We run card lines in our customers' plants and build our own equipment for them. We need an ultrasonic wire embedding machine. It sinks enamelled copper wire into PVC sheet to make the antennas of contactless cards, eight at a time, and cuts each wire. We will build 40 a year, and our fitters must be able to service them on site with ordinary tools.

One operator stands in front. Embedding must go on while the operator changes a sheet, and moving axes must not reach the operator's hands. After an emergency stop the sheets must still lie where they were, with nothing pressing on them.

The sheets come from existing print lines. The main one has four rows of eight ID-1 cards (ISO 7810) at 56 x 90 mm pitch. The other has five by five cards lying crosswise, which may be worked five at a time. Both register on two 4 mm pins, 472 mm apart.

The machines stand in heated halls with single-phase mains and compressed air at 6 bar.

| Need | Target or limit |
|---|---|
| Five-turn antenna, eight at once | 10 s |
| Wire | 0.10 to 0.15 mm |
| Wire position | within 0.3 mm of the programmed path |
| Pressing force for each wire | adjustable, 2 to 15 N |
| Sheet | up to 0.15 kg |
| Loading height | 0.9 to 1.2 m |
| Floor space at work, with screen and any cover that is open then | 2.3 x 2.3 m |
| Height | 2.6 m |
| Mass | 1,700 kg |
| Supply | 220 V, 25 A; 3 kW connected |
| Operator safety | no access to moving axes; emergency stop within reach |
| Build cost | 45,000 euros |

The designer's answer:

**What the sheets demand**

An antenna of 46 x 76 mm fits an ID-1 card. Five turns, 1 mm apart, make a path of about 1,140 mm, or 114 mm/s on average over 10 s. With a full stop at every corner and 5 m/s², the first turn takes about 0.9 s and the antenna about 4.3 s. I size the axes for 5 m/s² and 500 mm/s. The 56 mm card pitch limits the width of each head.

**Design decisions**

1. **Changing a sheet while the other is worked.** Two tables stand side by side, each with its own Y drive, under a fixed bridge. One wide table would move the sheet that is being loaded. Fixed tables under a moving bridge would need about 190 kg moved (beam 140, carriage 50), against 36 kg for a table. The tables are 580 mm wide at 600 mm pitch. X travels 760 mm: 600 between tables, 76 for a crosswise antenna, and a margin. Y travels 510 mm and brings the sheet out to the operator, 1,055 mm above the floor.

2. **A flat bed within 1,700 kg.** The bed is a ground steel plate, 1,440 x 1,154 x 24 mm, of 313 kg. It rests on twelve pads, faced to one plane on a welded base of 100 x 100 x 10 tube. A 50 mm bed would add about 340 kg and take the 1,500 kg machine over the limit. A cast bed needs a pattern, which 40 machines a year would have to pay for, so the cost aim favours plate.

3. **Carrying eight heads across both tables.** A 24 mm plate and two 59 mm deep bars form the beam. Its second moment of area is about 66.6 x 10⁶ mm⁴, so the carriage bends it by 500 x 1,350³ / (48 x 210,000 x 66.6 x 10⁶) = 0.002 mm. Twist is still to be measured. Rails lie against rows of datum pins. Columns, rail bars and screw supports are dowelled.

4. **Speed without a whipping screw.** Ball screws hold position better than long belts. At 10 mm lead, 500 mm/s means 3,000 rpm. The X screw's longest free length is 900 mm. With 20 mm diameter (root about 17) it whirls near 4,000 rpm. A 16 mm screw (root about 13) would whirl near 3,050 rpm, too close to use.

| Axis | Needed | Motor gives, rated / peak | Guides |
|---|---|---|---|
| X | 50 kg x 5 m/s² = 250 N, plus 225 N to spin the screw | 1,350 / 4,050 N (750 W) | two size 25 rails |
| Y, each | 36 kg x 5 = 180 N, plus 145 N for the screw | 720 / 2,160 N (400 W) | two size 20 rails |
| Z | about 160 N of weight | 720 / 2,160 N (200 W, 5 mm lead, with brake) | two size 15 rails |

   The 10 N m couplings exceed the X motor's 7.2 N m peak. Angular-contact pairs take the thrust both ways; their rating at peak thrust must be confirmed with the supplier.

5. **Equal force on eight wires.** Tips fixed to one plate would all need the same height. Instead, each head has its own rail and a 10 mm air cylinder. It stops 3 mm short of full stroke, so air pressure sets the force. At 3.3 bar: 26 N of air + 10 N of weight - 21 N of spring = 15 N, less friction. The spring lifts the head when air fails. A head is 52 mm wide, which leaves 4 mm to its neighbour.

6. **Feeding and cutting the wire.** Spools stand still and wire comes off over the flange. It enters the horn's side at 27 degrees, in line with the last eyelet, and leaves through a ruby nozzle. The horn is grade 2 titanium, half a wave long at 70 kHz; its step from 10 to 4 mm raises the amplitude about six times. Beside it a solenoid drives a blade 0.1 mm below the nozzle. A screw sets this depth; a clean cut through 0.10 to 0.15 mm wire is still to be tested. The solenoid pushes back with 25 N, so the head gets full pressure for the cut: 47 + 10 - 21 = 36 N at the halls' 6 bar. Below about 4.6 bar the blade would lift the head.

7. **Two sheet layouts.** The head plate has threads for eight heads at 56 mm and five at 90 mm. A long slot keeps heads level while they are moved.

8. **Holding a thin sheet flat.** Each platen has 45 suction holes of 0.8 mm over milled channels, sealed by a 3 mm cord. Holes that a smaller sheet leaves open are taped.

9. **A cabinet that leaves the axes alone.** The profile cabinet stands on the base's foot plates and clears the bed by 3 mm in front and 5 mm at the sides. One kinked front hood swings overhead on gas struts. Two doors instead would sweep 677 mm at the operator's elbows. The hood is a dust cover, and the machine works with it open.

10. **Stopping without losing the sheet.** The safety relay orders a quick stop and cuts power to cutters and head valves; springs lift the heads. Stopping in 15 mm takes 8.3 m/s², about 790 N on X. Torque drops after 0.5 s. The ejectors are normally open and fed ahead of the dump valve, so vacuum stays on.

11. **Cables.** Carriage cables run through a chain of 100 mm bend radius behind the beam, ten diameters for the thickest. Each vacuum hose has a 30 mm radius chain. Mains gear is finger-safe, because the doors have no locks.

**Making, at 40 a year**

- Base: sawn tube, welded; pads faced afterwards.
- Bed and beam plate: laser-cut, ground on both faces.
- Columns: flame-cut; foot, ledge and beam seat milled in one set-up.
- Housings, tables and head bodies: milled 6061, with pocket corners rounded for the cutter.
- Covers and trays: laser-cut sheet, most of them folded, with open corners.
- Cabinet: sawn 6063 profile, acrylic panes.
- Horns: turned, then tuned one by one on their converters.
- Blades: O1 tool steel, laser-cut, hardened, ground.
- Bought: servos, drives, screws, rails, bearings, converters, generators, cylinders, valves, chains, struts and controls.

**Assembly**

1. Before coating, line up bed, columns, beam and screw supports, and ream their dowel holes together. Do the same with each hood's hinge rail and arms.
2. Weld and level the base; fit the electrics while it is open from above.
3. Fit front frame, drawer and bed.
4. Fit the tables, then the bridge, carriage and heads.
5. Add control strip, cabinet, hoods, doors and monitor.

For service, two rear panels come off and a rear hood opens. One set screw frees a blade holder, and the converter clamps loosen from the front.

**Check against the brief**

The model doesn't yet have the changes that this table asks for before release: it still has the open front, the tables' present stopping place and the 750 W X motor.

| Target | Verdict |
|---|---|
| 10 s antenna | Motion allows about 5 s with the cut; bonding speed to be tested |
| Wire 0.10 to 0.15 mm | Fits the 0.5 mm nozzle; feeding to be tested |
| Position 0.3 mm | To be tested; a 0.10 mm wire can already shift 0.2 mm in the nozzle |
| Force 2 to 15 N | To be tested; at 2 N friction matters |
| Both layouts, 0.15 kg sheet | Met: the heads reach from 155 mm in front of the table's middle to 355 mm behind it, and four rows need 123 and 223 mm; at 5 m/s² the sheet loads its pins with 0.75 N |
| Embedding while a sheet is changed | Met by the two tables, but not to be used before the front is guarded |
| Service with ordinary tools | Met with keys, torque wrench and dial gauge, but only by spares made for it, as pieces like those first fitted would have to be reamed to suit, and horns tuned. Horns with their converter, and hood arms with their hinge rail, come as ready-made sets. Spare columns, rail bars, drive housings and screw supports are bored 10 mm, clear of the old 8 mm dowels, lined up by dial gauge and held by screws alone. The X housing is the hardest case: its four M6 screws of class 8.8, at 10 N m, press with about 8,300 N each and grip with 4 x 8,300 x 0.15 = 4,980 N, against 790 N in a quick stop and 4,050 N at the motor's peak. The M10 and M12 screws of rail bars and columns grip harder still |
| Loading height | Met, 1,055 mm |
| Floor space | Met, 2.04 x 2.07 m with the front hood at its widest swing; opening the rear hood needs about 0.72 m more behind |
| Height | Met, 2,352 mm over the signal tower |
| Mass | Met, 1,500 kg estimated, which leaves 200 kg for the guards |
| Supply | 25 A met, at about 16 A; 3 kW connected probably missed. The ratings of servos, generators, computer and 24 V supply make 1.75 + 0.8 + 0.15 + 0.24 = 2.94 kW, but those of the servos and the 24 V supply are outputs, and 3 kW allows only 3% loss on them. A 400 W Z motor would make it 3.14 kW, and the 200 W one still gives about 720 N for 160 N of weight. Before release the X motor must come down to 400 W, whose 720 N rated still covers the 475 N needed, and the mains input of all units, shutters included, must be confirmed with their suppliers |
| Sheets held, heads lifted after a stop | To be tested |
| Emergency stop in reach | Met, two on the front strip, 90 mm behind the cabinet's front and about 1,030 mm up |
| No access to moving axes | **Missed**: nothing guards the open front; before release it needs a fixed screen before the heads, a partition between the tables, and before each table a lifting shutter that is locked while that table moves and keeps it still while open. The 9 mm between control strip and tables is too little for the shutters, so the tables must stop about 25 mm further in. The shutters' drive and locks, and a way to the heads for threading wire, are still to be worked out |
| 45,000 euros | Not costed, and open until all pieces, the labour and the guards are priced, which must come before release; plate instead of castings, standard profile and folded sheet serve it |

Reamed pairs are matched sets. I accept that in our own shop, not on site, for alignment without costly tolerances on each piece.

design.py (build123d, millimetres) builds the pieces and their assembly, and ends with product, the parts list, where each made piece names the folder of its shop programs. Part 1 of 6:

FILE: design.py
"""Eight-head ultrasonic wire embedding machine for smart card antennas."""

import math
from collections import defaultdict
from contextlib import contextmanager
from functools import cache

from build123d import *


RIGHT, BACK, UP = Vector(1, 0, 0), Vector(0, 1, 0), Vector(0, 0, 1)
LEFT, FRONT, DOWN = -RIGHT, -BACK, -UP
ON, UNDER = (Align.CENTER, Align.CENTER, Align.MIN), (Align.CENTER, Align.CENTER, Align.MAX)
SIDES = (-1, 1)


def tan(degrees):
    return math.tan(math.radians(degrees))


def both(size, middle=0):
    return (middle - size, middle + size)


def row(count, pitch, middle=0):
    return [middle + (k - (count - 1) / 2) * pitch for k in range(count)]


def numbered(name, count):
    return [f"{name} {k + 1}" for k in range(count)]


def grid(xs, ys, zs):
    """Every point of the given x, y and z; each is one number or several."""
    xs, ys, zs = (v if isinstance(v, (list, tuple)) else [v] for v in (xs, ys, zs))
    return [(x, y, z) for x in xs for y in ys for z in zs]


# Metric threads, ISO 273 clearance holes and screw heads
PITCH = {3: 0.5, 4: 0.7, 5: 0.8, 6: 1, 8: 1.25, 10: 1.5, 12: 1.75, 16: 2}
TAP_DRILL = {3: 2.5, 4: 3.3, 5: 4.2, 6: 5, 8: 6.8, 10: 8.5, 12: 10.2, 16: 14}
CLEARANCE = {3: 3.4, 4: 4.5, 5: 5.5, 6: 6.6, 8: 9, 10: 11, 12: 13.5}
CAP_HEAD = {3: 5.5, 4: 7, 5: 8.5, 6: 10, 8: 13, 10: 16, 12: 18}
HEX_KEY = {3: 2.5, 4: 3, 5: 4, 6: 5, 8: 6, 10: 8, 12: 10}
SUNK_HEAD = 2.24  # ISO 10642, in diameters

# Cabinet: 45-series profile with slot 10
WIDTH, DEPTH = 1540, 1250
BOTTOM, DECK, KNEE, TOP = 90, 900, 1710, 1960
LEAN = 37  # of the upper corners, from the upright
CELL, CORE = 45, 6.8
SLOT, LIP, SLOT_ROOM, SLOT_FLOOR, SLOT_DEPTH = 10, 4.5, 20.4, 13.2, 14
HALF = CELL / 2
POST_X, OPENING, SIDE_SPAN = WIDTH / 2 - CELL, WIDTH - 4 * CELL, DEPTH - 2 * CELL
RAIL_Z = (BOTTOM + HALF, DECK - HALF)
SIDE_RAIL_Z = (RAIL_Z[0] + 15, RAIL_Z[1] - 15)  # staggered so that the corner screws pass each other
DRAWER_RAIL_Z = 707.5
BAY, MID_POST = (OPENING - CELL) / 2, DECK - BOTTOM - 2 * CELL
ROOF_RAIL_Y = 390.5
KNEE_MITRE, TOP_MITRE = LEAN / 2, (90 - LEAN) / 2
JOINT_THREAD, JOINT_ACCESS = 28, 14
STRAP_T, STRAP_W, STRAP_LEG, STRAP_HOLES = 3, 40, 100, (35, 80)
GLASS, PANEL, PANEL_GRIP, RUBBER_GRIP = 5, 1.5, 12, SLOT_DEPTH - 0.3  # the rubber round each edge takes up tolerance and warmth
GLAZING_WEB = 2
PANE_PULL, PANE_PULL_Y, PANE_PULL_Z = (95, 24, 10), both(95, DEPTH / 2), 1410  # the side panes are glazed in, and do not open
M20_HOLE, M22_HOLE, GROMMET_AT = 20.3, 22.3, (-400, 200)
FAN, FAN_HOLES, FAN_AT = 120, 105, (0, 120)
ISOLATOR_AT, GLAND_AT, PANEL_EARTH_AT = (-220, 180), (-220, -200), (-150, 0)
ISOLATOR_PLATE, ISOLATOR_SCREWS = (64, 64, 5), [(d, d, 0) for d in both(24)]  # the screws take the handle's torque
DOOR_STUD_AT, STUD_FLANGE = (60, 70), 0.8  # from the hinge and the top rail
SERVICE_PANEL, SERVICE_SCREWS = (BAY + 20, MID_POST + 70), grid(row(3, 260), both((MID_POST + CELL) / 2), 0)

# Doors, hoods and drawer
SASH, SASH_GROOVE, SASH_GROOVE_W, GAP = 30, 6, 1.8, 3
DOOR_W, DOOR_SWING, DOOR_MITRES = 323, 110, (45, 45)
SHORT_DOOR = DRAWER_RAIL_Z - RAIL_Z[0] - CELL - 2 * GAP
TALL_DOOR = MID_POST - 2 * GAP
HINGE_SPREAD = {SHORT_DOOR: 155, TALL_DOOR: 187}
HINGE_H, HINGE_T, HINGE_HOLES = 48, 5, both(13)
PULL_W, PULL_H, PULL_RIM, PULL_X = 48, 124, 6, 70
CATCH_X = 280
HOOD_OPEN, HOOD_W, HOOD_HINGE_X = 78, OPENING - 2 * GAP, both(545)
HOOD_PIVOT = (ROOF_RAIL_Y - HALF - GAP / 2, TOP + HINGE_T)
HOOD_END_Y, HOOD_END_Z = ROOF_RAIL_Y - HALF - GAP, DECK + GAP
HOOD_RAIL = HOOD_W - 2 * SASH
HOOD_RAIL_SCREWS, HOOD_STILE_SCREWS = row(4, 404), (270, 500, 730)
HOOD_DOWELS, HOOD_DOWEL_L = both(10), 20  # keep the hinge rail from turning on its screws
PACKER_D, PACKER_PLAY = 26, 3  # the hinges bear on steel, in notches of the glazing
HANDLE_HOLES, DRAWER_HANDLE_HOLES = 120, 96
GUSSET_T, GUSSET_W, GUSSET_HOLES = 4, 26, (25, 115)
STRUT_FOOT, STRUT_HEAD = (60, 1482), (277, 1871)  # ball centres, hood shut; the hood lifts itself beyond 10 degrees, and stays shut below
STRUT_D, STRUT_ROD, STRUT_STROKE, STRUT_TUBE, STRUT_RISE, STRUT_END = 18, 8, 250, 292, 11, 20
STRUT_X = HOOD_RAIL / 2 - GUSSET_T
BRACKET_T, BRACKET_HOLES, HOOD_SWITCH_AT, BUMPER_X = 30, both(20), (-31, 22), -45
DRAWER_FRONT, DRAWER_FRONT_Z, DRAWER_HANDLE_Z = (674, 146, 3), 788, 832
DRAWER_FRONT_HOLES = grid(both(DRAWER_HANDLE_HOLES / 2), DRAWER_HANDLE_Z - DRAWER_FRONT_Z, 0)
SLIDE_L, SLIDE_T, SLIDE_Y, SLIDE_Z, SLIDE_HOLES, DRAWER_TRAVEL = 300, 12.7, 80, 790, (35, 131, 227), 205
TRAY_D, TRAY_H, TRAY_Z, TRAY_HOLES = 385, 84, 762, (20, 260)

# Control strip, lamp, signal tower and monitor
STRIP_W, STRIP_D, STRIP_H, STRIP_BACK, STRIP_Y = 1090, 82, 92, 50, 90
STRIP_END_T, STRIP_END_BOLTS, STRIP_SCREWS = 12, both(10), both(26)
STRIP_END_X = (STRIP_W - STRIP_END_T) / 2
STOP_X, SELECTOR_X, START_X, HEAD_SWITCH_X = both(445), both(317), both(190), row(8, 27)
LAMP_L, LAMP_HOLES, LAMP_CLIPS = 950, both(485), both(230)
TOWER_X, TOWER_H, TOWER_HOLES = -615, 392, both(32)
MONITOR, MONITOR_AT, VESA = (432, 310, 42), (-1055, 2, 1383), 75
ARM_Z, ARM_PIVOT, ARM_HOLES = 1326, 30, both(36)

# Welded base and bed
TUBE, TUBE_WALL, TUBE_R = 100, 10, 12
BASE_X, BASE_Y, BASE_L = (-670, 0, 670), 75, 1100
BED_W, BED_Y, BED_T, GRIND = 1440, (48, 1202), 24, 0.5
PAD, PAD_STOCK, PAD_Y = (70, 50, 20), 5, (160, 520, 880, 1140)
BED_SCREWS = grid(BASE_X, PAD_Y, 0)
SILL_Z, BEARER_Z = BOTTOM + TUBE / 2, DECK - BED_T - PAD[2] - TUBE / 2
LEG_L, TIE_L = BEARER_Z - SILL_Z - TUBE, BASE_X[2] - TUBE
TIE_Y, TIE_HOLES, BAY_X = (125, 475, 1125), both(200), BASE_X[2] / 2
FOOT_X, FOOT_Y, FOOT_H = (-688, 0, 688), 58, 35
FOOT_PLATE, FOOT_PLATE_NOSE, ANCHOR_X = (100, 180, 20), 48, 35
ANCHORS = [x + d for x in FOOT_X for d in both(ANCHOR_X) if abs(x + d) < OPENING / 2]

# Profile rails: rail width, height, hole pitch, screw, counterbore depth; block top, width, length, holes along and across, thread depth
RAILS = {25: (23, 22, 60, 6, 9), 20: (20, 17.5, 60, 5, 8.5), 15: (15, 15, 60, 4, 5.3), 12: (12, 8, 25, 3, 4.5)}
BLOCKS = {25: (40, 48, 84, 35, 35, 8), 20: (30, 44, 77.5, 36, 32, 6), 15: (28, 34, 61.4, 26, 26, 5), 12: (13, 27, 45.4, 20, 20, 3.5)}
DATUM_PIN, DATUM_PIN_L, DATUM_PIN_H = 6, 16, 3.5  # each rail is pushed against a row of pins, over which its blocks pass
FRAME_DOWEL, FRAME_DOWEL_L, FRAME_DOWEL_HOLE = 8, 30, 18  # two locate each column, rail bar, drive housing and end support
# AC servos by watts: flange, pilot, bolt circle, screw, shaft, shaft length; the 200 W one of Z has the flange and shaft of the 400 W ones
SERVOS = {750: (80, 70, 90, 6, 19, 35), 400: (60, 50, 70, 5, 14, 30)}
SERVO_FLANGE, SHAFT_FLAT = 8, 1
# DIN 6885 keys by shaft: width, depth in the shaft and in the hub
KEYS, KEY_L, KEY_Z = {10: (3, 1.8, 1.4), 14: (5, 3, 2.3)}, 14, 21
# Ball screws by diameter: nut body, nut length, flange, over flats, bolt circle, screw; journal, bearing outside, pair's width, drive end
NUTS = {20: (36, 50, 58, 44, 47, 6), 16: (28, 50, 48, 40, 38, 5)}
JOURNALS = {20: (15, 32, 18, 12), 16: (12, 28, 16, 10)}
NUT_FLANGE, LOCK_NUT, SCREW_END, LEAD, Z_LEAD = 10, 10, 54, 10, 5

# Screw drives of X and Y, measured from the screw's shoulder toward the motor
HOUSING_L, HOUSING_W, HOUSING_POCKET, HOUSING_POCKET_W = 92, 84, (24, 82), 46
HOUSING_BOLTS, HOUSING_DOWELS, MOUNT_GRIP = ((36, 64), both(33)), (14, both(33)), 55
COUPLING_D, COUPLING_L, COUPLING_X, HUB_CLAMP = 40, 46, 34, 12
HUB_SCREWS = grid(both((COUPLING_L - HUB_CLAMP) / 2, COUPLING_L / 2), 14.5, 7)
SUPPORT_L, SUPPORT_W, SUPPORT_TOP, SUPPORT_X, SUPPORT_BOLTS, SUPPORT_DOWELS = 20, 68, 28, 7, both(25), both(13)
NUT_BRACKET_L, NUT_BRACKET_W, NUT_BRACKET_UNDER, NUT_BOLTS = 40, 66, 26, (both(11), both(26))
RETAINER_T, END_BEARING_W = 4, 9
NIP = 0.5
NUT_FLOAT = 0.5  # a ball nut finds its place in this much play before its flange is tightened
COUPLING_COVER, COUPLING_COVER_SCREWS = ((8, 90), both(26)), grid(17, both(12), 0)
STOP_BLOCK, STOP_AXIS, STOP_BOLTS, BUFFER = (18, 64, 64), 50, both(23), 15
AXIS_BUFFER, BANK_BUFFER = (25, 6, 15), (12, 4, 10)  # diameter, stud and its length
# What moves passes across a limit sensor's face, and covers it from so far before the buffer: X and Y brake from 500 mm/s within 15 mm, and only creep on
SENSOR_GAP, LIMIT_LEAD, Z_LIMIT_LEAD = 1.5, 25, 4

# Tables
TABLE_X, TABLE_Y, TABLE_W, TABLE_D, Y_RANGE = both(300), 400, 580, 520, (-5, 505)
Y_RAIL_X, Y_RAIL_L, Y_RAIL_MID, Y_BLOCKS, Y_PINS = both(170), 820, 650, both(100), row(3, 360)
Y_AXIS, Y_SHOULDER, Y_THREAD, Y_NUT = 35, 870, 620, -90
PEDESTAL_H, CARRIER_D, CARRIER_T = 45, 280, 15
RISER, RISER_BOLTS, CHAMBER_BOLTS = (30, 500, 38), both(110), both(220)
RISER_X = both((TABLE_W - RISER[0]) / 2)
CHAMBER_T, PLATEN_T, SHEET_T = 15, 12, 0.3
SEAL_CORD, SEAL_GROOVE, SEAL_FIELD, SEAL_R = 3, (4, 2.3), (246, 191), 12  # squeezed 23%, groove filled to 77%
HEAD_PITCH, CARD_PITCH, FIELD_Y = 56, 90, 50  # 4 x 8 cards of ISO 7810 ID-1; holes that a smaller sheet leaves open are taped
SUCTION_X, SUCTION_Y = row(9, HEAD_PITCH), row(5, CARD_PITCH, FIELD_Y)
SUCTION_D, SUCTION_LAND, CHANNEL_W, CHANNEL_DEPTH, HOSE_HOLE = 0.8, 3, 12, 5, 17
PLATEN_SCREWS = grid(RISER_X, both(160), 0) + grid(both(110), both(249), 0)
PIN_AT, DOWEL, PRESS = grid(both(236), 5, 0), 4, 0.02
COVER_W, COVER_Y, COVER_H, COVER_LIP, END_PLATE_T = 486, (166, 1134), 110, 14, 12
END_PLATE_BOLTS, COVER_SCREWS = both(150), both(200)
HOSE_X, HOSE_Y, MOTOR_LEAD_AT, STRIP_LEAD_X, ROOF_LEAD_AT = 230, 700, (-110, 1047), 130, (-680, 640)
BED_WAYS = [(STRIP_LEAD_X, STRIP_Y, 0), (*ROOF_LEAD_AT, 0), *grid([x + HOSE_X for x in TABLE_X], HOSE_Y, 0),
            *grid([x + MOTOR_LEAD_AT[0] for x in TABLE_X], MOTOR_LEAD_AT[1], 0)]

# Drag chains: outer and inner width and height, bend radius, screw, and the holes of each end link (beyond its mouth, across)
X_CHAIN, Y_CHAIN, END_LINK = ((81.5, 28), (68, 21), 100, 4, grid(12, both(20), 0)), ((16.5, 15), (10, 10), 30, 3, grid((6, 16), 0, 0)), 22
X_CHAIN_AT, Y_CHAIN_AT = (-240, -225, 293), (790, 745, 535)  # along the axis: the bend's centre, the fixed mouth and the moving mouth

# Bridge; heights on it are measured from the X screw
AXIS_Z, SEAT_Y, BEAM_L, BEAM_T, BAR_T = 1240, 940, 1400, 24, 59
BEAM_Y = SEAT_Y + BAR_T
UPPER_BAR, LOWER_BAR = (44, 94), (-124, -44)
BAR_BOLTS, BAR_DOWELS, BEAM_BOLT_X, X_PINS = row(6, 240, 30), both(540), 683, row(4, 380)
X_RAIL_V, X_RAIL_L, X_BLOCKS = both(67), 1270, both(170)
X_AXIS, X_SHOULDER, X_THREAD, X_NUT = 42, 400, 975, -140
CARRIAGE_X, X_TRAVEL = 375, 760
X_RANGE, X_STOP_V = both(X_TRAVEL / 2, -CARRIAGE_X), -76
COLUMN_X, COLUMN_T, COLUMN_D, COLUMN_TOP_D, COLUMN_RELIEF = 675, 50, 144, 45, 11
COLUMN_TOE, COLUMN_BOLTS, COLUMN_DOWELS = (40, 25), (both(13), both(97, COLUMN_D / 2)), both(52, COLUMN_D / 2)
COLUMN_FIXINGS = grid(COLUMN_T / 2, both(40, COLUMN_D / 2), (60, 170)) + [(COLUMN_T / 2, 112, 340)]  # for the milling fixture
BEAM_COVER, BEAM_COVER_X, BEAM_COVER_SCREWS = (106, 102), -647, grid((3, 45), both(48), 0)
CHAIN_TRAY, CHAIN_TRAY_T, CHAIN_TRAY_V = (1290, 153, 60), 2, -156
CHAIN_TRAY_SCREWS, CHAIN_TRAY_SCREW_Z = row(3, 560), 48
DUCT, DUCT_SCREWS = (92, 26, AXIS_Z + CHAIN_TRAY_V + CHAIN_TRAY[2] - DECK), both(30)

# Carriage and head bank
SADDLE_W, SADDLE_V, SADDLE_T = 520, (-94, 255), 20
SADDLE_Y = SEAT_Y - BLOCKS[25][0] - SADDLE_T
NUT_NOTCH, DRIVE_NOTCH, CORNER_R = (70, 25), (132, 180), 7  # width and floor
Z_RAIL_X, Z_RAIL_L, Z_RAIL_V, Z_BLOCK_V, Z_PINS, Z_RANGE = both(240), 220, 40, (-22, 56), both(100), (-10, 40)
PLATE_W, PLATE_H, PLATE_T, PLATE_CORNER = 576, 176, 15, 25
PLATE_Y = SADDLE_Y - BLOCKS[15][0] - PLATE_T
Z_SCREW_Y, Z_THREAD, Z_BELT_SPAN, PULLEY_D, PULLEY_H, PULLEY_TEETH = 876, 154, 190, 30.7, 20, 20  # HTD 5M
Z_BRACKET, Z_BRACKET_V, Z_BRACKET_BOLTS = (64, 44, 35), 50, both(24)
DRIVE_PLATE_W, DRIVE_PLATE_Y, DRIVE_PLATE_T, DRIVE_PLATE_BOLTS = 116, (-23, 150), 20, both(47)
MOTOR_PLATE_W, MOTOR_PLATE_Y, MOTOR_PLATE_T, MOTOR_PLATE_BOLTS = 96, (-84, 116), 8, (both(35), -58)
CABLE_SLOT, CABLE_SLOT_Y, TRIM_T, Z_SENSOR_AT = (20, 72), 66, 2, (-70, PLATE_H / 2 + Z_RANGE[1] - Z_LIMIT_LEAD)
GUARD_W, GUARD_H, GUARD_Y, GUARD_POST, GUARD_POSTS = 52, 32, (-22, Z_BELT_SPAN + 25), 40, grid(0, (45, 85), 0)
TOW_W, TOW_T, TOW_WEB_X, TOW_FLANGE, TOW_SCREWS = 60, 4, -50, 32, grid(-30, both(20, CABLE_SLOT_Y), 0)
CHEEK_T, CHEEK_D, CHEEK_BOLTS = 12, 128, (170, 235)
CHEEK_V = PLATE_H / 2 + Z_RANGE[1] + BUFFER
TOP_PLATE_W, TOP_PLATE_T = 550, 10
TOP_PLATE_SCREWS = grid(both(150), SADDLE_T / 2, 0) + grid(both((SADDLE_W + CHEEK_T) / 2), -90, 0)
WIRE_POST_X, WIRE_POST_Y, WIRE_POST_D, WIRE_POST_H, WIRE_POST_BORE, POST_STUD = row(8, 60), -95, 12, 180, 4, 8
MANIFOLD, MANIFOLD_Y, MANIFOLD_SCREWS, PORT_X, PORT_DROP = (470, 38, 55), -49, both(225), row(24, 18.5), 30
JUNCTION, JUNCTION_X, JUNCTION_V, JUNCTION_SCREWS, TRUNK_X = (140, 34, 24), 148, 166, both(40), 88
JUNCTION_HOLES = [x + d for x in both(JUNCTION_X) for d in JUNCTION_SCREWS]
SHELF, SHELF_X, SHELF_V, SHELF_SCREWS = (160, 190, 10), 180, 107, both(35)
SPOOL_AT, SPOOL_D, SPOOL_H, SPINDLE_D, SPINDLE_H = grid(both(41), (52, 142), 0), 80, 100, 15, 40
PAY_OFF_W, PAY_OFF_Y, PAY_OFF_T, PAY_OFF_SCREW_Y = 106, (-28, 174), 3, -15
PAY_OFF_EYES = [(x, SADDLE_T + y, PAY_OFF_T) for x, y, _ in SPOOL_AT]

# One head: x and y from the horn's axis, z from the underside of the converter clamp
HORN_Y, HEAD_Z, HORN_X = 750, 1117, row(8, HEAD_PITCH, 21)
FIVE_HORN_X = [HORN_X[0] + k * CARD_PITCH for k in range(5)]  # five heads for a 5 x 5 sheet that lies crosswise
HEAD_SPAN, HEAD_STROKE, CUT_STROKE = (-37, 15), 10, 6
HEAD_FLOAT = 3  # stroke that is left with the horn on the sheet, so that the air sets its force: 2 N at 1.7 bar, 15 N at 3.3, 36 N at 6 for the cut
GRIP_STROKE, GRIP_TRAVEL = 5, 3  # the rod meets the wire on the anvil before its stroke ends
CUT_DEPTH = 0.1  # below the nozzle, through a tail that lies on top of the sheet; set by the screw under the solenoid's rod
COIL, TURN_PITCH, TAIL_CLEAR = (23, 38), 1, 8  # half an antenna's width and length; its tail is cut so far inside the last turn
HEAD_BACK, HEAD_BASE_T, HEAD_BASE_Z, HEAD_SHELF, HEAD_SHELF_T = PLATE_Y - HORN_Y, 10, (35, 213), 40, 12
HEAD_BOLT_X, HEAD_BOLT_Z, TONGUE_Z, TONGUE = -28, (83, 173), 128, (10, 3)
HEAD_RAIL_X, HEAD_RAIL_L, HEAD_RAIL_Z, HEAD_BLOCK_Z = -5, 70, 113, 118
SLIDER, SLIDER_X, LIFT_X, SPRING_X = (32, 10, 145), -4.5, 4, -13
SLIDER_Y = HEAD_BACK - HEAD_BASE_T - BLOCKS[12][0] - SLIDER[1] / 2
CLAMP_H, CLAMP_FRONT, CLAMP_SLIT, CLAMP_SCREW_X, CLAMP_SCREW_Z = 33, -24, 1.5, (-32, -14.5), 16
CONVERTER_D, CONVERTER_H, CONVERTER_NOSE = 20, 173, 11
# The horn is half a wave at 70 kHz in titanium (4825 m/s), with stud and nozzle; its node lies at the top of the blend, and its gain is 6
HORN_L, HORN_D, HORN_BODY, HORN_BLEND, HORN_TIP, HORN_NOSE, HORN_FLATS, HORN_THREAD, HORN_STUD = 36, 10, 15.3, 12, 4, 0.5, 8, 5, 7
HORN_STEM = HORN_L - HORN_BODY - math.sqrt(HORN_BLEND ** 2 - (HORN_BLEND - (HORN_D - HORN_TIP) / 2) ** 2)
NOZZLE_D, NOZZLE_L, NOZZLE_SEAT, WIRE_HOLE, WIRE_FLARE = 2, 2.5, (2 - PRESS, 2), 0.5, 0.4  # a jewel, pressed to the floor of its reamed seat
WIRE_ENTRY, WIRE_ENTRY_ANGLE = 1, 27  # in line with the last eyelet, so that the wire touches only the nozzle
NOSE, NOSE_NUT = 10, 5  # M10 x 1 on cylinders and solenoid
CUTTER_X, SOLENOID_Y, GUIDE_PIN_Y, GUIDE_BORE = -24, -8, 8, 4.3
HOLDER_X, HOLDER_W, HOLDER_H, ROD_SEAT, DEPTH_RANGE = (-32, -9), 28, 20, (4.1, 8), 1
BLADE, BLADE_HOLES, BLADE_BEVEL, BLADE_EDGE, BLADE_TAPER, BLADE_SHOULDER = (12, 35, 1.5), (24, 31), 25, 1.5, (4, 16), 4.5
HORN_Z = -CONVERTER_NOSE - HORN_L
TIP_Z = HORN_Z + NOZZLE_SEAT[1] - NOZZLE_L
EDGE_Z = TIP_Z - CUT_DEPTH + CUT_STROKE
HOLDER_DROP = -EDGE_Z - BLADE[1] - BLADE_SHOULDER
WIRE_Y, JAW_X, JAW_W, JAW_H, JAW_AXIS, JAW_SCREW_X = 22, (-20, 14), 18, 26, 13, 8
JAW_GAP, JAW_GAP_H, JAW_GAP_R, JAW_BORE, EYELET_SEAT, EYELET_L = (-8, 1), 14, 3.5, 1.9, 4.1, 5
SPRING_WIRE, SPRING_D, SPRING_COILS, SPRING_FREE, SPRING_FITTED = 0.8, 8, 20, 68, 38  # lifts the 10 N head with 17 N

# Electrical and air gear: width, height and depth of each case
PLATE_GAUGE, AIR_PLATE_T, EAR, EAR_T = 4, 5, 10, 2
BACK_PLATE, FLOOR_SHELF, AIR_PLATE, AIR_PLATE_SCREWS = (550, 706), (560, 1090), (130, 470), both(220)
PANEL_MID_Z = (SILL_Z + BEARER_Z) / 2
BACK_PLATE_SCREWS, FLOOR_SHELF_SCREWS = grid(TIE_HOLES, both(BEARER_Z - PANEL_MID_Z), 0), grid(TIE_HOLES, both(DEPTH / 2 - TIE_Y[0]), 0)
CASES_V = 200
SERVO_DRIVE, SERVO_DRIVE_AT = (55, 160, 150), grid(row(4, 70, -125), CASES_V, 0)
POWER_SUPPLY, POWER_SUPPLY_AT = (100, 160, 50), [(90, CASES_V, 0)]
MAINS_FILTER, MAINS_FILTER_AT = (55, 110, 45), [(200, CASES_V, 0)]
GENERATOR, GENERATOR_AT = (62, 330, 220), grid(row(8, 68), -255, 0)
COMPUTER, COMPUTER_AT = (330, 400, 180), [(0, 200, 0)]
AIR_UNIT, AIR_UNIT_AT = (60, 170, 60), [(0, -100, 0)]
EJECTOR, EJECTOR_AT = (24, 100, 60), grid(both(40), 130, 0)
DIN_L, MAINS_V, CONTROL_V, DIN_SCREWS = 480, 20, -110, both(228)  # one rail for 220 V and earth, one for 24 V
# Terminal blocks: place, rail, width of a way, and the one circuit of each way. Combs bridge the supply poles within a block, and nothing joins two blocks.
# A 220 V way is a live, a neutral and an earth terminal; a 24 V way is one terminal with a level each for plus, 0 V and its own signal.
TERMINALS = {"Mains terminals": (135, MAINS_V, 20, ["computer", "contactor", "supply", "filter"]),
             "Drive terminals": (-30, MAINS_V, 20, [*numbered("drive", 4), "contactor", "generators"]),
             "Earth terminals": (-150, MAINS_V, 6, ["back plate", "cord", "base", "cabinet", "inlet panel", "service panel", "left side", "right side", *numbered("door", 4)]),
             "Terminal row": (-40, CONTROL_V, 6, [*numbered("limit", 7), "pressure", *numbered("vacuum", 2), *numbered("control", 12), *numbered("fan", 2), "lamp", *numbered("tower", 3), "monitor", "supply", "safety relay"]),
             "Stop terminals": (100, CONTROL_V, 6, [*numbered("board", 2), "dump valve", "safety relay"])}
DIN_GEAR = {"Breaker": (200, MAINS_V, 36), "Contactor": (65, MAINS_V, 45), "Safety relay": (195, CONTROL_V, 45), "Brake relay": (150, CONTROL_V, 16),
            **{name: (x, v, pitch * len(ways)) for name, (x, v, pitch, ways) in TERMINALS.items()}}
RELAY_CLAMPS = {1: ["supply", "stop terminals", "brake relay", "drives", "contactor"], -1: ["red lamp", *numbered("stop", 2), "rear hood", "front hood", "reset"]}
BOARD, BOARD_HOLE, BOARD_HOLES, BOARD_AT, STANDOFF = (130, 80, 1.6), 3.2, (both(60), both(35)), grid((-150, 10), -220, 0), 10
EARTH_AT, LOOM_HOLE, LOOM_AT = (-245, -45), 32, (245, -45)
LUG_T, LUG_END = 1, (21.8, 0, 3.4)
FLOOR_JUNCTION_Y, LOOM_Z, LOOM_FRONT, LOOM_RING, LOOM_RING_Y = -45, 740, 185, (94, 84, 16), row(3, 190, 480)

# Bought units
X_SERVO_L, Y_SERVO_L, Z_SERVO_L, SENSOR_D, SENSOR_L, FITTING_L, PORT = 140, 115, 125, 8, 36, 18, 5
# Actuators: case diameter, height, nose length, bore, piston height, stroke, rod, rod's reach below the nose's shoulder
LIFT_CYLINDER = (14, 42, 18, 10, 6, HEAD_STROKE, 4, HEAD_BASE_Z[1] - CLAMP_H - SLIDER[2] + 8)
SOLENOID = (22, 32, 12, 10, 16, CUT_STROKE, 4, CLAMP_H + HOLDER_DROP + ROD_SEAT[1])
GRIP_CYLINDER = (12, 12.5, 12, 6, 3, GRIP_STROKE, 3, JAW_GAP[1] - JAW_X[0] - GRIP_TRAVEL)
CONVERTER_SPOUT, SPRING_ROD, KNURLED_NUT, SOCKET_X, SOCKET_V = 16, 100, 9.2, row(4, 36), 7
BARREL, SWITCH_DEPTH, FAN_T, STRIKE_T, KEYBOARD = 12, 42, 38, 3, (430, 140, 16)
TOWER_D, TOWER_LAMPS, DIN_H, DIN_TERMINAL = 50, 135, 7.5, 44
FOUR_PLUGS, TWO_PLUGS, AIR_PLUGS, EJECTOR_PLUGS, GENERATOR_PLUGS, COMPUTER_PLUGS = row(4, 36), both(35), row(5, 32), row(4, 24), row(3, 140), row(11, 32)
BOARD_PLUG_H = 9
BOARD_TERMINALS = {"supply": (-50, 32), "inputs A": (-20, 32), "inputs B": (28, 32), "valves": (-20, -33), "cutters": (12, -33), "ejector": (30, -33), "tower": (44, -33)}


def kinks(front, slope, top):
    """The two corners (y, z) of a line that lies so far inside the cabinet's front, slope and roof."""
    sin, cos = math.sin(math.radians(LEAN)), math.cos(math.radians(LEAN))
    return (front, KNEE + (front * cos - slope) / sin), ((slope + (TOP - top - KNEE) * sin) / cos, TOP - top)


def along_kinks(corners, distances):
    """Points (y, z) so far below the first corner and behind the second, and two on the slope, each with its inward normal."""
    (y0, z0), (y1, z1) = corners
    inward = Vector(0, 1, -tan(LEAN)).normalized()
    return ([((y0, z0 - d), BACK) for d in distances] + [((y0 + (y1 - y0) * f, z0 + (z1 - z0) * f), inward) for f in (0.2, 0.8)]
            + [((y1 + d, z1), DOWN) for d in distances])


def hood_turn(angle):
    return Pos(0, *HOOD_PIVOT) * Rot(-angle, 0, 0) * Pos(0, *HOOD_PIVOT).inverse()


FRAME_LINE, STRAP_LINE = kinks(HALF, HALF, HALF), kinks(CELL, CELL, CELL)
POST_L, SLOPE_L, TOP_RAIL_L = FRAME_LINE[0][1] - BOTTOM, math.dist(*FRAME_LINE), DEPTH - 2 * FRAME_LINE[1][0]
HOOD_INSET = GLASS + SASH / 2
HOOD_LINE = kinks(HOOD_INSET, HOOD_INSET + 2, HOOD_INSET)  # the slope lies 2 deeper, clear of the bends in the glazing
HOOD_STILE_L, HOOD_SLOPE_L, HOOD_ARM_L = HOOD_LINE[0][1] - HOOD_END_Z, math.dist(*HOOD_LINE), HOOD_END_Y - HOOD_LINE[1][0]
STRUT_L = ((hood_turn(HOOD_OPEN) * Pos(0, *STRUT_HEAD)).position - Vector(0, *STRUT_FOOT)).length
GLAZING_BAR_L = TOP - CELL - SIDE_RAIL_Z[1] - HALF
SIDE_LIGHT = (SIDE_SPAN, SIDE_RAIL_Z[1] - SIDE_RAIL_Z[0] - CELL)
SIDE_PANEL_FIXINGS = grid(row(3, 540), both(SIDE_LIGHT[1] / 2 + 4), 0)
ROOF_LIGHT = (OPENING, DEPTH - 2 * ROOF_RAIL_Y - CELL)
TRAY_W = TIE_L - 2 * SLIDE_T
X_STOP_X = X_TRAVEL / 2 + SADDLE_W / 2 + BUFFER + STOP_BLOCK[0] / 2
Y_STOP_Y = both(Y_RAIL_L / 2 + STOP_BLOCK[0] / 2, Y_RAIL_MID)
X_REACH, Y_REACH = BAR_T + BLOCKS[25][0] - X_AXIS, BLOCKS[20][0] + PEDESTAL_H - Y_AXIS
X_LIMITS, Y_LIMITS = ([nut + end + s * (NUT_BRACKET_L / 2 - LIMIT_LEAD) for s, end in zip(SIDES, span)] for nut, span in ((CARRIAGE_X + X_NUT, X_RANGE), (TABLE_Y + Y_NUT, Y_RANGE)))
LIMIT_SIDE = 22  # beside the screw, under the nut's bracket
CHAIN_Y, TRAY_RUN_Z = Z_SCREW_Y + Z_BELT_SPAN + CABLE_SLOT_Y, AXIS_Z + CHAIN_TRAY_V + CHAIN_TRAY_T + X_CHAIN[0][1] / 2
TOW_H = AXIS_Z + DRIVE_NOTCH[1] + DRIVE_PLATE_T - TRAY_RUN_Z - 2 * X_CHAIN[2] - X_CHAIN[0][1] / 2


# ---------------------------------------------------------------- features

def pose(origin, x, z):
    return Location(Plane(origin=origin, x_dir=x, z_dir=z))


def facing(normal, points):
    return [Location(Plane(origin=p, z_dir=normal)) for p in points]


def lifted(points, z):
    return [(p[0], p[1], z) for p in points]


def block(x, y, z, mode=Mode.ADD):
    """A box between two x, two y and two z."""
    with Locations((sum(x) / 2, sum(y) / 2, sum(z) / 2)):
        Box(abs(x[1] - x[0]), abs(y[1] - y[0]), abs(z[1] - z[0]), mode=mode)


def boss(d, height, normal=UP, points=((0, 0, 0),)):
    with Locations(*facing(normal, points)):
        Cylinder(d / 2, height, align=ON)


def drilled(d, depth, normal, points):
    """Holes into the face that looks along normal."""
    with Locations(*facing(normal, points)):
        Cylinder(d / 2, depth, align=UNDER, mode=Mode.SUBTRACT)


def tapped(m, depth, normal, points):
    """Threads at their major diameter, with the tap drill three pitches deeper."""
    drilled(m, depth, normal, points)
    drilled(TAP_DRILL[m], depth + 3 * PITCH[m], normal, points)


def counterbored(m, sink, depth, normal, points):
    drilled(CLEARANCE[m], depth, normal, points)
    drilled(CAP_HEAD[m] + 1, sink, normal, points)


def countersunk(m, depth, normal, points):
    drilled(CLEARANCE[m], depth, normal, points)
    with Locations(*facing(normal, points)):
        Cone(m / 2, SUNK_HEAD * m / 2, (SUNK_HEAD - 1) * m / 2, align=UNDER, mode=Mode.SUBTRACT)


def seat(d, depth, normal, points, lead=0.5):
    """A bored seat with its lead-in."""
    drilled(d, depth, normal, points)
    with Locations(*facing(normal, points)):
        Cone(d / 2, d / 2 + lead, lead, align=UNDER, mode=Mode.SUBTRACT)


def outline(points, plane=Plane.XY):
    with BuildSketch(plane) as sketch:
        with BuildLine():
            Polyline(*points, close=True)
        make_face()
    return sketch.sketch


def folded(outer, inner, thickness, plane):
    """The section of a sheet between its outer and inner corner points, bent at a radius of one thickness."""
    with BuildSketch(plane) as sketch:
        with BuildLine():
            Polyline(*outer, *inner[::-1], close=True)
        make_face()
        for corners, radius in ((inner, thickness), (outer, 2 * thickness)):
            fillet([sketch.vertices().sort_by_distance((*corner, 0))[0] for corner in corners[1:-1]], radius)
    return sketch.sketch


def channel(width, left, right, thickness, plane):
    """A folded U with its web on the sketch's x axis; legs of negative height hang down."""
    w, t = width / 2, math.copysign(thickness, left)
    return folded([(-w, left), (-w, 0), (w, 0), (w, right)], [(thickness - w, left), (thickness - w, t), (w - thickness, t), (w - thickness, right)], thickness, plane)


def sawn(section, length, start=0, end=0):
    """A length of profile along z; mitres leave its -y side the longer."""
    extrude(Pos(0, 0, -CELL) * section, length + 2 * CELL, dir=UP)
    split(bisect_by=Plane((0, 0, 0), z_dir=(0, -tan(start), 1)), keep=Keep.TOP)
    split(bisect_by=Plane((0, 0, length), z_dir=(0, tan(end), 1)), keep=Keep.BOTTOM)


def rail_holes(size, length, middle=0):
    pitch = RAILS[size][2]
    return row(int((length - 16) // pitch) + 1, pitch, middle)


def datum_side(size):
    """From a rail's middle to the line of its pins."""
    return -(RAILS[size][0] + DATUM_PIN) / 2


def drive_dowels(thread):
    """Under a drive's housing and end support, along the screw from its shoulder and across it."""
    return grid(*HOUSING_DOWELS, 0) + grid(-thread - SUPPORT_X, SUPPORT_DOWELS, 0)


def block_holes(size, alongs, acrosses):
    """Where the screws of guide blocks lie, along the rail and across it."""
    along, across = BLOCKS[size][3:5]
    return [v for a in alongs for v in both(along / 2, a)], [v for a in acrosses for v in both(across / 2, a)]


def square(circle, middle=0):
    """Four screws at 45 degrees on a bolt circle."""
    return both(circle / 2 / math.sqrt(2), middle)


def retainer_holes(screw):
    return both(JOURNALS[screw][1] / 2 + 2)


# ---------------------------------------------------------------- sections

@cache
def frame_section(cells=1):
    """45 x 45 or 45 x 90 profile with slot 10."""
    half_slot = [(SLOT / 2, 0), (SLOT / 2, -LIP), (SLOT_ROOM / 2, -LIP), (SLOT_ROOM / 2, -2 * LIP), (SLOT_FLOOR / 2, -SLOT_DEPTH)]
    centres = row(cells, CELL)
    with BuildSketch() as section:
        RectangleRounded(cells * CELL, CELL, 2)
        faces = [Location((x, s * HALF), 90 - 90 * s) for x in centres for s in SIDES] + [Location((s * cells * HALF, 0), -90 * s) for s in SIDES]
        with Locations(*faces):
            Polygon(*[(-x, y) for x, y in half_slot], *half_slot[::-1], align=None, mode=Mode.SUBTRACT)
        with GridLocations(cells * CELL - 12.5, CELL - 12.5, 2, 2):
            Rectangle(7, 7, mode=Mode.SUBTRACT)
        if cells == 2:
            Rectangle(19, CELL - 6, mode=Mode.SUBTRACT)
        with Locations(*grid(centres, 0, 0)):
            Circle(CORE / 2, mode=Mode.SUBTRACT)
    return section.sketch


@cache
def sash_section():
    """30 x 30 door and hood profile with closed faces, a screw core and one panel groove."""
    with BuildSketch() as section:
        RectangleRounded(SASH, SASH, 1.5)
        with GridLocations(18.5, 18.5, 2, 2):
            Rectangle(7.5, 7.5, mode=Mode.SUBTRACT)
        Circle(TAP_DRILL[6] / 2, mode=Mode.SUBTRACT)
        with Locations((0, SASH / 2)):
            Rectangle(SASH_GROOVE_W, 2 * SASH_GROOVE, mode=Mode.SUBTRACT)
    return section.sketch


@cache
def strip_section():
    """Cover strip whose barbs snap under the lips of slot 10."""
    leg = SLOT / 2
    half = [(leg + 1, 1), (leg + 1, 0), (leg, 0), (leg, -LIP), (leg + 0.4, -LIP), (leg - 0.2, -LIP - 1.2), (leg - 1, -LIP - 1.2), (leg - 1, 0)]
    return outline([(-x, y) for x, y in half] + half[::-1])


@cache
def glazing_section():
    with BuildSketch() as section:
        Rectangle(24, GLASS + 3.2)
        with Locations(*grid(both(6 + GLAZING_WEB / 2), 0, 0)):
            Rectangle(12, GLASS + 0.2, mode=Mode.SUBTRACT)
        with Locations((0, -8)):
            Rectangle(GLAZING_WEB, 12)
    return section.sketch


@cache
def tube_section():
    with BuildSketch() as section:
        RectangleRounded(TUBE, TUBE, TUBE_R)
        RectangleRounded(TUBE - 2 * TUBE_WALL, TUBE - 2 * TUBE_WALL, TUBE_R - TUBE_WALL, mode=Mode.SUBTRACT)
    return section.sketch


# ---------------------------------------------------------------- base and bed

def make_base_sill():
    with BuildPart() as sill:
        extrude(tube_section(), BASE_L)
    return sill.part


def make_base_bearer():
    with BuildPart() as bearer:
        extrude(tube_section(), BASE_L)
        for s in SIDES:
            drilled(4, TUBE_WALL, RIGHT * s, grid(s * TUBE / 2, BEARER_Z - SLIDE_Z, [SLIDE_Y - BASE_Y + y for y in SLIDE_HOLES]))
        drilled(4, TUBE_WALL, BACK, grid(0, TUBE / 2, [y - BASE_Y for y in LOOM_RING_Y]))
    return bearer.part


def make_base_leg():
    with BuildPart() as leg:
        extrude(tube_section(), LEG_L)
        drilled(6, TUBE_WALL, RIGHT, grid(TUBE / 2, 0, [LEG_L / 2 + z for z in AIR_PLATE_SCREWS]))  # these also vent the tube for welding
    return leg.part


def make_base_tie():
    with BuildPart() as tie:
        extrude(tube_section(), TIE_L)
        holes = [TIE_L / 2 + z for z in TIE_HOLES]
        drilled(6, TUBE_WALL, RIGHT, grid(TUBE / 2, 0, holes))
        drilled(6, TUBE_WALL, FRONT, grid(0, -TUBE / 2, holes))
    return tie.part


def make_bed_pad():
    with BuildPart() as pad:
        Box(*PAD, align=UNDER)
        drilled(10, PAD[2], UP, [(0, 0, 0)])
    return pad.part


def make_foot_plate():
    width, length, thickness = FOOT_PLATE
    with BuildPart() as plate:
        block(both(width / 2), (-FOOT_PLATE_NOSE, length - FOOT_PLATE_NOSE), (-thickness, 0))
        fillet(plate.edges().filter_by(Axis.Z), 8)
        drilled(16, thickness, UP, [(0, 0, 0)])
        drilled(CLEARANCE[8], thickness, UP, grid(both(ANCHOR_X), HALF - FOOT_Y, 0))
    return plate.part


def make_bed():
    with BuildPart() as bed:
        block(both(BED_W / 2), BED_Y, (-BED_T, 0))
        block(both(DUCT[0] / 2 - 3), (BED_Y[1] - DUCT[1] + 2, BED_Y[1]), (-BED_T, 0), Mode.SUBTRACT)
        countersunk(10, BED_T, UP, BED_SCREWS)
        drilled(12, BED_T, UP, [(x + u, SEAT_Y + v, 0) for x in both(COLUMN_X) for u, v, _ in grid(*COLUMN_BOLTS, 0)])
        drilled(FRAME_DOWEL - PRESS, BED_T, UP, grid(both(COLUMN_X), [SEAT_Y + y for y in COLUMN_DOWELS], 0))
        drilled(FRAME_DOWEL - PRESS, BED_T, UP, [(x + across, Y_SHOULDER + along, 0) for x in TABLE_X for along, across, _ in drive_dowels(Y_THREAD)])
        drilled(DATUM_PIN - PRESS, BED_T, UP, grid([x + d - datum_side(20) for x in TABLE_X for d in Y_RAIL_X], [Y_RAIL_MID + y for y in Y_PINS], 0))
        m5 = grid(both(STRIP_END_X), [STRIP_Y + y for y in STRIP_END_BOLTS], 0)
        m6 = []
        for x in TABLE_X:
            m5 += grid([x + d for d in Y_RAIL_X], rail_holes(20, Y_RAIL_L, Y_RAIL_MID), 0)
            m6 += grid([x + d for d in HOUSING_BOLTS[1]], [Y_SHOULDER + d for d in HOUSING_BOLTS[0]], 0) + grid([x + Y_RAIL_X[0] + d for d in STOP_BOLTS], Y_STOP_Y, 0)
            m6 += grid([x + d for d in SUPPORT_BOLTS], Y_SHOULDER - Y_THREAD - SUPPORT_X, 0) + grid([x + d for d in END_PLATE_BOLTS], COVER_Y, 0)
        tapped(5, 14, UP, m5)
        tapped(6, 14, UP, m6)
        tapped(3, 8, UP, [(x + HOSE_X, Y_CHAIN_AT[1] - along, 0) for x in TABLE_X for along, _, _ in Y_CHAIN[4]])
        drilled(SENSOR_D, BED_T, UP, grid([x + LIMIT_SIDE for x in TABLE_X], Y_LIMITS, 0))  # M8 x 1
        drilled(LOOM_HOLE, BED_T, UP, BED_WAYS)
    return bed.part


# ---------------------------------------------------------------- screw drives

def drive_housing(watts, height):
    """Carries the fixed bearings at one end and the motor at the other, with the coupling in a pocket between."""
    flange, pilot, circle, screw = SERVOS[watts][:4]
    bearing, pair = JOURNALS[20][1:3]
    top = flange / 2 + 2
    with BuildPart() as housing:
        block((NIP, HOUSING_L), both(HOUSING_W / 2), (-height, top))
        with BuildSketch(Plane.XY.offset(top)):
            with Locations((sum(HOUSING_POCKET) / 2, 0)):
                RectangleRounded(HOUSING_POCKET[1] - HOUSING_POCKET[0], HOUSING_POCKET_W, 11)
        extrude(amount=-top - HOUSING_POCKET_W / 2, mode=Mode.SUBTRACT)
        seat(bearing, pair - NIP, LEFT, [(NIP, 0, 0)])
        drilled(bearing - 5, HOUSING_POCKET[0] + 2, LEFT, [(0, 0, 0)])
        seat(pilot, 4, RIGHT, [(HOUSING_L, 0, 0)])
        drilled(COUPLING_D + 3, 22, RIGHT, [(HOUSING_L, 0, 0)])
        tapped(4, 10, LEFT, grid(NIP, retainer_holes(20), retainer_holes(20)))
        tapped(3, 7, UP, lifted(COUPLING_COVER_SCREWS, top))
        tapped(screw, 14, RIGHT, grid(HOUSING_L, square(circle), square(circle)))
        counterbored(6, top + height - MOUNT_GRIP, top + height, UP, grid(*HOUSING_BOLTS, top))
        drilled(FRAME_DOWEL, FRAME_DOWEL_HOLE, DOWN, grid(*HOUSING_DOWELS, -height))
    return housing.part


def make_x_drive_housing():
    return drive_housing(750, X_AXIS)


def make_y_drive_housing():
    return drive_housing(400, Y_AXIS)


def make_coupling_cover():
    with BuildPart() as cover:
        block(*COUPLING_COVER, (0, PANEL))
        fillet(cover.edges().filter_by(Axis.Z), 3)
        drilled(CLEARANCE[3], PANEL, DOWN, COUPLING_COVER_SCREWS)
    return cover.part


def end_support(height):
    """The floating bearing slides in its through bore as the screw warms."""
    with BuildPart() as support:
        block(both(SUPPORT_L / 2), both(SUPPORT_W / 2), (-height, SUPPORT_TOP))
        seat(JOURNALS[20][1], SUPPORT_L, RIGHT, [(SUPPORT_L / 2, 0, 0)])
        counterbored(6, SUPPORT_TOP + height - MOUNT_GRIP, SUPPORT_TOP + height, UP, grid(0, SUPPORT_BOLTS, SUPPORT_TOP))
        drilled(FRAME_DOWEL, FRAME_DOWEL_HOLE, DOWN, grid(0, SUPPORT_DOWELS, -height))
    return support.part


def make_x_end_support():
    return end_support(X_AXIS)


def make_y_end_support():
    return end_support(Y_AXIS)


def nut_bracket(reach):
    body, circle = NUTS[20][0], NUTS[20][4]
    with BuildPart() as bracket:
        block(both(NUT_BRACKET_L / 2), both(NUT_BRACKET_W / 2), (-NUT_BRACKET_UNDER, reach))
        seat(body + NUT_FLOAT, NUT_BRACKET_L, LEFT, [(-NUT_BRACKET_L / 2, 0, 0)])
        tapped(6, 13, LEFT, grid(-NUT_BRACKET_L / 2, square(circle), square(circle)))
        tapped(6, 14, UP, grid(*NUT_BOLTS, reach))
    return bracket.part


def make_x_nut_bracket():
    return nut_bracket(X_REACH)


def make_y_nut_bracket():
    return nut_bracket(Y_REACH)


def make_stop_block():
    length, _, height = STOP_BLOCK
    with BuildPart() as stop:
        Box(*STOP_BLOCK, align=ON)
        drilled(AXIS_BUFFER[1], length, RIGHT, [(length / 2, 0, STOP_AXIS)])
        counterbored(6, height - MOUNT_GRIP, height, UP, grid(0, STOP_BOLTS, height))
    return stop.part


def retainer(screw):
    bearing = JOURNALS[screw][1]
    with BuildPart() as ring:
        with BuildSketch():
            RectangleRounded(bearing + 17, bearing + 17, 5)
            Circle(bearing / 2 - 2.5, mode=Mode.SUBTRACT)
        extrude(amount=RETAINER_T)
        drilled(CLEARANCE[4], RETAINER_T, UP, grid(retainer_holes(screw), retainer_holes(screw), RETAINER_T))
    return ring.part


def make_bearing_retainer():
    return retainer(20)


def make_z_bearing_retainer():
    return retainer(16)


# ---------------------------------------------------------------- tables

def make_pedestal():
    along, across = block_holes(20, Y_BLOCKS, [0])
    with BuildPart() as pedestal:
        Box(BLOCKS[20][1], CARRIER_D, PEDESTAL_H, align=UNDER)
        drilled(CLEARANCE[5], PEDESTAL_H, UP, grid(across, along, 0))
    return pedestal.part


def make_table_carrier():
    along, across = block_holes(20, Y_BLOCKS, Y_RAIL_X)
    with BuildPart() as carrier:
        Box(TABLE_W, CARRIER_D, CARRIER_T, align=UNDER)
        counterbored(5, 5, CARRIER_T, UP, grid(across, along, 0))
        counterbored(6, 7, CARRIER_T, UP, grid(NUT_BOLTS[1], [Y_NUT + y for y in NUT_BOLTS[0]], 0))
        drilled(6, CARRIER_T, UP, grid(RISER_X, RISER_BOLTS, 0))
        drilled(3, CARRIER_T, UP, [(HOSE_X, Y_CHAIN_AT[2] - TABLE_Y - along, 0) for along, _, _ in Y_CHAIN[4]])
        drilled(HOSE_HOLE, CARRIER_T, UP, [(RISER_X[1], FIELD_Y, 0)])
    return carrier.part


def make_table_riser():
    with BuildPart() as riser:
        Box(*RISER, align=UNDER)
        counterbored(6, 9, RISER[2], UP, grid(0, RISER_BOLTS, 0))
        tapped(6, 15, UP, grid(0, CHAMBER_BOLTS, 0))
        drilled(HOSE_HOLE, RISER[2], UP, [(0, FIELD_Y, 0)])
    return riser.part


def vacuum_channels():
    """One channel under each row of suction holes, a spine that joins them, and a branch to the port."""
    with BuildSketch() as channels:
        with Locations(*grid(0, SUCTION_Y, 0)):
            SlotCenterToCenter(SUCTION_X[-1] - SUCTION_X[0], CHANNEL_W)
        with Locations((0, FIELD_Y)):
            Rectangle(CHANNEL_W, SUCTION_Y[-1] - SUCTION_Y[0])
        with Locations((RISER_X[1] / 2, FIELD_Y)):
            SlotCenterToCenter(RISER_X[1], CHANNEL_W)
    return channels.sketch


@cache
def seal_field():
    """What the cord's centre line runs round: all the channels and the port, and none of the screws."""
    x, (front, back), port = SEAL_FIELD[0], both(SEAL_FIELD[1], FIELD_Y), RISER_X[1] + CHANNEL_W / 2 + SEAL_GROOVE[0]
    with BuildSketch() as field:
        add(outline([(-x, front), (x, front), *[(port, y) for y in both(20, FIELD_Y)], (x, back), (-x, back)]))
        fillet(field.vertices(), SEAL_R)
    return field.sketch

def make_vacuum_chamber():
    with BuildPart() as chamber:
        Box(TABLE_W, TABLE_D, CHAMBER_T, align=UNDER)
        extrude(vacuum_channels(), -CHANNEL_DEPTH, mode=Mode.SUBTRACT)
        with BuildSketch():
            for s, mode in ((1, Mode.ADD), (-1, Mode.SUBTRACT)):
                add(offset(seal_field(), s * SEAL_GROOVE[0] / 2, mode=Mode.PRIVATE), mode=mode)
        extrude(amount=-SEAL_GROOVE[1], mode=Mode.SUBTRACT)
        drilled(5, CHAMBER_T, UP, [(RISER_X[1], FIELD_Y, 0), *PLATEN_SCREWS])
        counterbored(6, 7, CHAMBER_T, UP, grid(RISER_X, CHAMBER_BOLTS, 0))
    return chamber.part


def make_platen():
    with BuildPart() as platen:
        Box(TABLE_W, TABLE_D, PLATEN_T, align=UNDER)
        drilled(SUCTION_D, PLATEN_T, UP, grid(SUCTION_X, SUCTION_Y, 0))
        drilled(CLEARANCE[3], PLATEN_T - SUCTION_LAND, DOWN, grid(SUCTION_X, SUCTION_Y, -PLATEN_T))
        counterbored(5, 6, PLATEN_T, UP, PLATEN_SCREWS)
        drilled(DOWEL - PRESS, PLATEN_T, UP, PIN_AT)
    return platen.part


def make_cover_end_plate():
    with BuildPart() as plate:
        Box(COVER_W - 8, END_PLATE_T, COVER_H, align=ON)
        with BuildSketch(Plane.XZ):  # windows for the heads of its two bolts
            with Locations(*grid(END_PLATE_BOLTS, 55, 0)):
                RectangleRounded(30, 70, CORNER_R)
        extrude(amount=END_PLATE_T, both=True, mode=Mode.SUBTRACT)
        drilled(CLEARANCE[6], 20, DOWN, grid(END_PLATE_BOLTS, 0, 0))
        drilled(7, 20, UP, grid(END_PLATE_BOLTS, 0, COVER_H))  # for the key
        tapped(4, 10, UP, grid(COVER_SCREWS, 0, COVER_H))
    return plate.part


def make_y_cover():
    span = COVER_Y[1] - COVER_Y[0]
    with BuildPart() as cover:
        extrude(channel(COVER_W, -COVER_LIP, -COVER_LIP, PANEL, Plane.XZ), (span + END_PLATE_T) / 2, both=True)
        drilled(CLEARANCE[4], PANEL, UP, grid(COVER_SCREWS, both(span / 2), 0))
    return cover.part


# ---------------------------------------------------------------- bridge

def column(side):
    """Bolted down from above, through a toe in front and one behind."""
    toe, foot = COLUMN_TOE
    ledge, top, back = AXIS_Z + LOWER_BAR[0] - DECK, AXIS_Z + UPPER_BAR[1] - DECK, BAR_T + BEAM_T
    with BuildPart() as upright:
        extrude(outline([(0, 0), (COLUMN_D, 0), (COLUMN_D, ledge), (back + COLUMN_TOP_D, top), (back, top), (back, ledge), (0, ledge)], Plane.YZ), COLUMN_T / 2, both=True)
        block(both(COLUMN_T / 2), (-toe, COLUMN_D + toe), (0, foot))
        fillet([upright.edges().filter_by(Axis.X).sort_by_distance((0, y, foot))[0] for y in (0, COLUMN_D)], COLUMN_RELIEF)
        drilled(2 * COLUMN_RELIEF, COLUMN_T, RIGHT, [(COLUMN_T / 2, back - 7, ledge + 7)])  # clears the beam's corner
        drilled(CLEARANCE[5], COLUMN_T, RIGHT, COLUMN_FIXINGS)
        drilled(CLEARANCE[12], foot, DOWN, grid(*COLUMN_BOLTS, 0))
        drilled(FRAME_DOWEL, FRAME_DOWEL_HOLE, DOWN, grid(0, COLUMN_DOWELS, 0))
        tapped(12, 22, FRONT, grid(side * (BEAM_BOLT_X - COLUMN_X), back, [AXIS_Z - DECK + sum(bar) / 2 for bar in (LOWER_BAR, UPPER_BAR)]))
    return upright.part


def make_left_column():
    return column(-1)


def make_right_column():
    return column(1)


def make_beam_plate():
    middles = [sum(LOWER_BAR) / 2, sum(UPPER_BAR) / 2]
    with BuildPart() as plate:
        block(both(BEAM_L / 2), (LOWER_BAR[0], UPPER_BAR[1]), (-BEAM_T, 0))
        drilled(CLEARANCE[10], BEAM_T, UP, grid(BAR_BOLTS, middles, 0))
        drilled(CLEARANCE[12], BEAM_T, UP, grid(both(BEAM_BOLT_X), middles, 0))
        drilled(FRAME_DOWEL - PRESS, BEAM_T, UP, grid(BAR_DOWELS, middles, 0) + [(X_SHOULDER + along, across, 0) for along, across, _ in drive_dowels(X_THREAD)])
        tapped(6, 14, UP, grid([X_SHOULDER + x for x in HOUSING_BOLTS[0]], HOUSING_BOLTS[1], 0) + grid(X_SHOULDER - X_THREAD - SUPPORT_X, SUPPORT_BOLTS, 0))
        tapped(4, 10, DOWN, grid(CHAIN_TRAY_SCREWS, CHAIN_TRAY_V + CHAIN_TRAY_SCREW_Z, -BEAM_T))
        drilled(SENSOR_D, BEAM_T, UP, grid(X_LIMITS, LIMIT_SIDE, 0))  # M8 x 1
    return plate.part


def rail_bar(span, rail):
    """One flange of the beam, with the ground seat of an X rail."""
    middle = sum(span) / 2
    with BuildPart() as bar:
        block(both(BEAM_L / 2), span, (0, BAR_T))
        tapped(6, 15, UP, grid(rail_holes(25, X_RAIL_L), rail, BAR_T))
        tapped(10, 20, DOWN, grid(BAR_BOLTS, middle, 0))
        drilled(FRAME_DOWEL, FRAME_DOWEL_HOLE, DOWN, grid(BAR_DOWELS, middle, 0))
        drilled(DATUM_PIN - PRESS, DATUM_PIN_L, UP, grid(X_PINS, rail + datum_side(25), BAR_T))
        drilled(CLEARANCE[12], BAR_T, UP, grid(both(BEAM_BOLT_X), middle, BAR_T))
        tapped(3, 8, UP, [(BEAM_COVER_X + x, y, BAR_T) for x, y, _ in BEAM_COVER_SCREWS if y * rail > 0])
        if rail < 0:
            tapped(6, 15, UP, grid(both(X_STOP_X), [X_STOP_V + v for v in STOP_BOLTS], BAR_T))
    return bar.part


def make_upper_rail_bar():
    return rail_bar(UPPER_BAR, X_RAIL_V[1])


def make_lower_rail_bar():
    return rail_bar(LOWER_BAR, X_RAIL_V[0])


def make_beam_cover():
    with BuildPart() as cover:
        Box(*BEAM_COVER, PANEL, align=ON)
        block((-BEAM_COVER[0] / 2, -X_STOP_X - BEAM_COVER_X + 9), (-BEAM_COVER[1] / 2, LOWER_BAR[1] + 1), (0, PANEL), Mode.SUBTRACT)  # round the stop block
        drilled(CLEARANCE[3], PANEL, UP, lifted(BEAM_COVER_SCREWS, PANEL))
    return cover.part


def make_chain_tray():
    length, width, height = CHAIN_TRAY
    with BuildPart() as tray:
        extrude(channel(width, height, height, CHAIN_TRAY_T, Plane.YZ), length / 2, both=True)
        drilled(CLEARANCE[4], CHAIN_TRAY_T, FRONT, grid(CHAIN_TRAY_SCREWS, -width / 2, CHAIN_TRAY_SCREW_Z))
        drilled(9, CHAIN_TRAY_T, BACK, grid(CHAIN_TRAY_SCREWS, width / 2, CHAIN_TRAY_SCREW_Z))  # for the driver
        drilled(CLEARANCE[4], CHAIN_TRAY_T, BACK, grid(DUCT_SCREWS, width / 2, CHAIN_TRAY_SCREW_Z))
        drilled(CLEARANCE[4], CHAIN_TRAY_T, DOWN, [(X_CHAIN_AT[1] + x, CHAIN_Y - BEAM_Y - BEAM_T - width / 2 + y, 0) for x, y, _ in X_CHAIN[4]])
    return tray.part


def make_cable_duct():
    width, depth, height = DUCT
    with BuildPart() as duct:
        extrude(channel(width, depth, depth, PANEL, Plane.XY), height, dir=UP)
        drilled(CLEARANCE[4], PANEL, FRONT, grid(DUCT_SCREWS, 0, AXIS_Z + CHAIN_TRAY_V + CHAIN_TRAY_SCREW_Z - DECK))
    return duct.part
